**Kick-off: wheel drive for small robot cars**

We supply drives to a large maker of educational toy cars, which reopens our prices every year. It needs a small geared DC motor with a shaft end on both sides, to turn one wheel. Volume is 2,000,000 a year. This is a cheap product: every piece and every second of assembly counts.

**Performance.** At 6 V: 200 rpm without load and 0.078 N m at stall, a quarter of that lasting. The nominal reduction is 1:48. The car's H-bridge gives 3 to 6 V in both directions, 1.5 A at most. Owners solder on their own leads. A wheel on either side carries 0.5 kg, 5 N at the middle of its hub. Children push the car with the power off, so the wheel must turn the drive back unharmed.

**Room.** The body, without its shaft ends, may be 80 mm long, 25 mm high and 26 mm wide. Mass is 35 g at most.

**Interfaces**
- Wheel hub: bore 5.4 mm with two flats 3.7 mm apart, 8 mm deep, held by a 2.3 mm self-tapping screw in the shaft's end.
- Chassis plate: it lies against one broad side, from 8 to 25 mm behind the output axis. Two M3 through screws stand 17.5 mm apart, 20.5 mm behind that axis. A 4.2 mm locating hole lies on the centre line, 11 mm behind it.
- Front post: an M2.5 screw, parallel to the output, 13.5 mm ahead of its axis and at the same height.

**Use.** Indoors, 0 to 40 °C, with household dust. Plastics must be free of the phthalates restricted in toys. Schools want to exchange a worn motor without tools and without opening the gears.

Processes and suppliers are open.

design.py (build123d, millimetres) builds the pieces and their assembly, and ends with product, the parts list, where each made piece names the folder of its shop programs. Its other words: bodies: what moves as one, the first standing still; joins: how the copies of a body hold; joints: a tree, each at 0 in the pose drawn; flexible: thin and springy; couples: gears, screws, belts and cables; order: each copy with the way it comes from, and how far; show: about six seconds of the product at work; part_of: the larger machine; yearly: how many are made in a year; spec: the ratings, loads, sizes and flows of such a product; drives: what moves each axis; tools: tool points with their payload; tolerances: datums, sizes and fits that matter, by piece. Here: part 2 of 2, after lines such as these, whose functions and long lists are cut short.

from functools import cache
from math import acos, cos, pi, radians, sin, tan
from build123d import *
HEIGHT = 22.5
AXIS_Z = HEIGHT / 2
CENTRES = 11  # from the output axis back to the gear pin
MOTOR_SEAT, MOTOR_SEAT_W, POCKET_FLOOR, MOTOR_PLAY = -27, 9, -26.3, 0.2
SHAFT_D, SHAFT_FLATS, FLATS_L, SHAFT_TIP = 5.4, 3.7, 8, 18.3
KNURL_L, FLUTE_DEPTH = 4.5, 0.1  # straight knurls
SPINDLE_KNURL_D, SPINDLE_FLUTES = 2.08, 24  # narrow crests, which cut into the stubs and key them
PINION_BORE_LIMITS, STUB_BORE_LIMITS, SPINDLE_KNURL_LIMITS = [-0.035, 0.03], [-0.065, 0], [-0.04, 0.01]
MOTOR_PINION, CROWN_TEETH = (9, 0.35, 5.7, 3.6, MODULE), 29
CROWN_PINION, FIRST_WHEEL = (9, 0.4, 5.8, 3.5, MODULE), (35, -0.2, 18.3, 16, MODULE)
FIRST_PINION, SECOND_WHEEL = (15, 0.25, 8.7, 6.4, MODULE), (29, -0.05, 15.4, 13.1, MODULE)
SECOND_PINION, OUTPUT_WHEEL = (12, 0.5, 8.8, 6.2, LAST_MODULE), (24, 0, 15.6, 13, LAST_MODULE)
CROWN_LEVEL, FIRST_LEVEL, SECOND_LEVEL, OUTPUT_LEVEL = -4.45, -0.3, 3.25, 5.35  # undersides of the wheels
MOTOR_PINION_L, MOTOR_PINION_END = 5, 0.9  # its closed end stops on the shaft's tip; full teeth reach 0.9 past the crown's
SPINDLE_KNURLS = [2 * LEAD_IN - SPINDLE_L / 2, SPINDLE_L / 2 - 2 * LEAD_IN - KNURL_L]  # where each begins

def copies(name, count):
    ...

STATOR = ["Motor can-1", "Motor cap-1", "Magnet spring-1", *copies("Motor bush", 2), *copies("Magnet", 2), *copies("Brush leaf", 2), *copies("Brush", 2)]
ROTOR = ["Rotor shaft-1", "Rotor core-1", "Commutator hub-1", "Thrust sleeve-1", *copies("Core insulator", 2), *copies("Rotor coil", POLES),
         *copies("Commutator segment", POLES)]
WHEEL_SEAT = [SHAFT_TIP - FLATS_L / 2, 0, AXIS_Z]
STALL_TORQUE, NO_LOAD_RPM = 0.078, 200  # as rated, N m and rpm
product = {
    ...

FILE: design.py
    "tolerances": {
        "Motor pinion": {"features": [{"at": [0, 0, MOTOR_PINION_L / 2], "size": PINION_BORE_LIMITS}]},
        "Output gear": {"features": [{"at": [0, 0, KNURL_L / 2], "size": STUB_BORE_LIMITS}]},
        "Far stub": {"features": [{"at": [0, 0, KNURL_L / 2], "size": STUB_BORE_LIMITS}]},
        "Spindle": {"features": [{"at": [0, 0, start + KNURL_L / 2], "d": SPINDLE_KNURL_D, "size": SPINDLE_KNURL_LIMITS} for start in SPINDLE_KNURLS]},
    },
    "joints": [
        {"name": "output", "type": "hinge", "on": "case", "moves": "output", "at": [0, 0, AXIS_Z], "axis": [1, 0, 0]},
        {"name": "second gear", "type": "hinge", "on": "case", "moves": "second gear", "at": [SECOND_LEVEL, -CENTRES, AXIS_Z], "axis": [1, 0, 0]},
        {"name": "first gear", "type": "hinge", "on": "case", "moves": "first gear", "at": [FIRST_LEVEL, 0, AXIS_Z], "axis": [1, 0, 0]},
        {"name": "crown", "type": "hinge", "on": "case", "moves": "crown", "at": [CROWN_LEVEL, -CENTRES, AXIS_Z], "axis": [1, 0, 0]},
        {"name": "rotor", "type": "hinge", "on": "case", "moves": "rotor", "at": [0, MOTOR_SEAT, AXIS_Z], "axis": [0, 1, 0]},
    ],
    # Teeth, axles and journals are greased before the cover goes on; the grease is not drawn
    "couples": [
        {"follows": "second gear", "drive": "output", "ratio": -OUTPUT_WHEEL[0] / SECOND_PINION[0], "between": ["Second gear-1", "Output gear-1"]},
        {"follows": "first gear", "drive": "second gear", "ratio": -SECOND_WHEEL[0] / FIRST_PINION[0], "between": ["First gear-1", "Second gear-1"]},
        {"follows": "crown", "drive": "first gear", "ratio": -FIRST_WHEEL[0] / CROWN_PINION[0], "between": ["Crown gear-1", "First gear-1"]},
        {"follows": "rotor", "drive": "crown", "ratio": -CROWN_TEETH / MOTOR_PINION[0], "between": ["Motor pinion-1", "Crown gear-1"]},
    ],
    # Supply: one rail of 3 to 6 V DC from the vehicle's H-bridge, 0.18 A free and 1.1 A stalled, soldered to the two tags.
    # It runs tag, leaf, brush, segment, coils in delta, segment, brush, leaf, tag. The unit is sold without leads,
    # and has no board, fuse, brake, encoder or stop button: the H-bridge must cut off a stall, which overheats the coils in a minute.
    "drives": [{"joint": "output", "by": ["Motor can-1", "Rotor shaft-1"], "rated": STALL_TORQUE / 4, "peak": STALL_TORQUE, "speed": NO_LOAD_RPM * 6, "brake": False}],
    "tools": [{"on": "Output gear-1", "at": WHEEL_SEAT, "payload_kg": 0.5}],
    "order": [
        {"put": ["Case base-1"]},
        {"put": ["Gear pin-1"], "from": [1, 0, 0], "travel": 25},
        {"put": ["Crown gear-1"], "from": [1, 0, 0], "travel": 20},
        {"put": ["First gear-1"], "from": [1, 0, 0], "travel": 15},
        {"put": ["Second gear-1"], "from": [1, 0, 0], "travel": 15},
        # The spindle is pressed in on the bench. The shaft then slides freely through the first gear, and is turned until it drops into mesh.
        {"group": "shaft", "steps": [{"put": ["Output gear-1"]}, {"put": ["Spindle-1"], "from": [-1, 0, 0], "travel": 10}]},
        {"put": ["@shaft"], "from": [1, 0, 0], "travel": 25},
        {"put": ["Case cover-1"], "from": [1, 0, 0], "travel": 25},
        {"put": copies("Case screw", 2), "from": [1, 0, 0], "travel": 25},
        # The press holds both stubs by their flats, in line, and bears on their tips: case and teeth take none of its force.
        {"put": ["Far stub-1"], "from": [-1, 0, 0], "travel": 10},
        {"group": "motor", "steps": [{"put": STATOR + ROTOR}, {"put": ["Motor pinion-1"], "from": [0, 1, 0], "travel": 10}]},
        {"put": ["@motor"], "from": [0, -1, 0], "travel": 25},
        {"put": ["Strap-1"], "from": [0, -1, 0], "travel": 30},
    ],
    "show": [
        {"move": {"output": 360}, "seconds": 3.5, "steady": True},
        {"move": {"output": 180}, "seconds": 2.5},
    ],
    "part_of": "small robot car",
    "spec": {
        "size": [2 * SHAFT_TIP, 70, HEIGHT],
        "grams": 29,
        "volts": 6,
        "loads": [{"joint": "output", "newton_metres": STALL_TORQUE}, {"on": "Output gear-1", "newtons": 5, "way": [0, 0, 1], "at": WHEEL_SEAT}],
    },
}
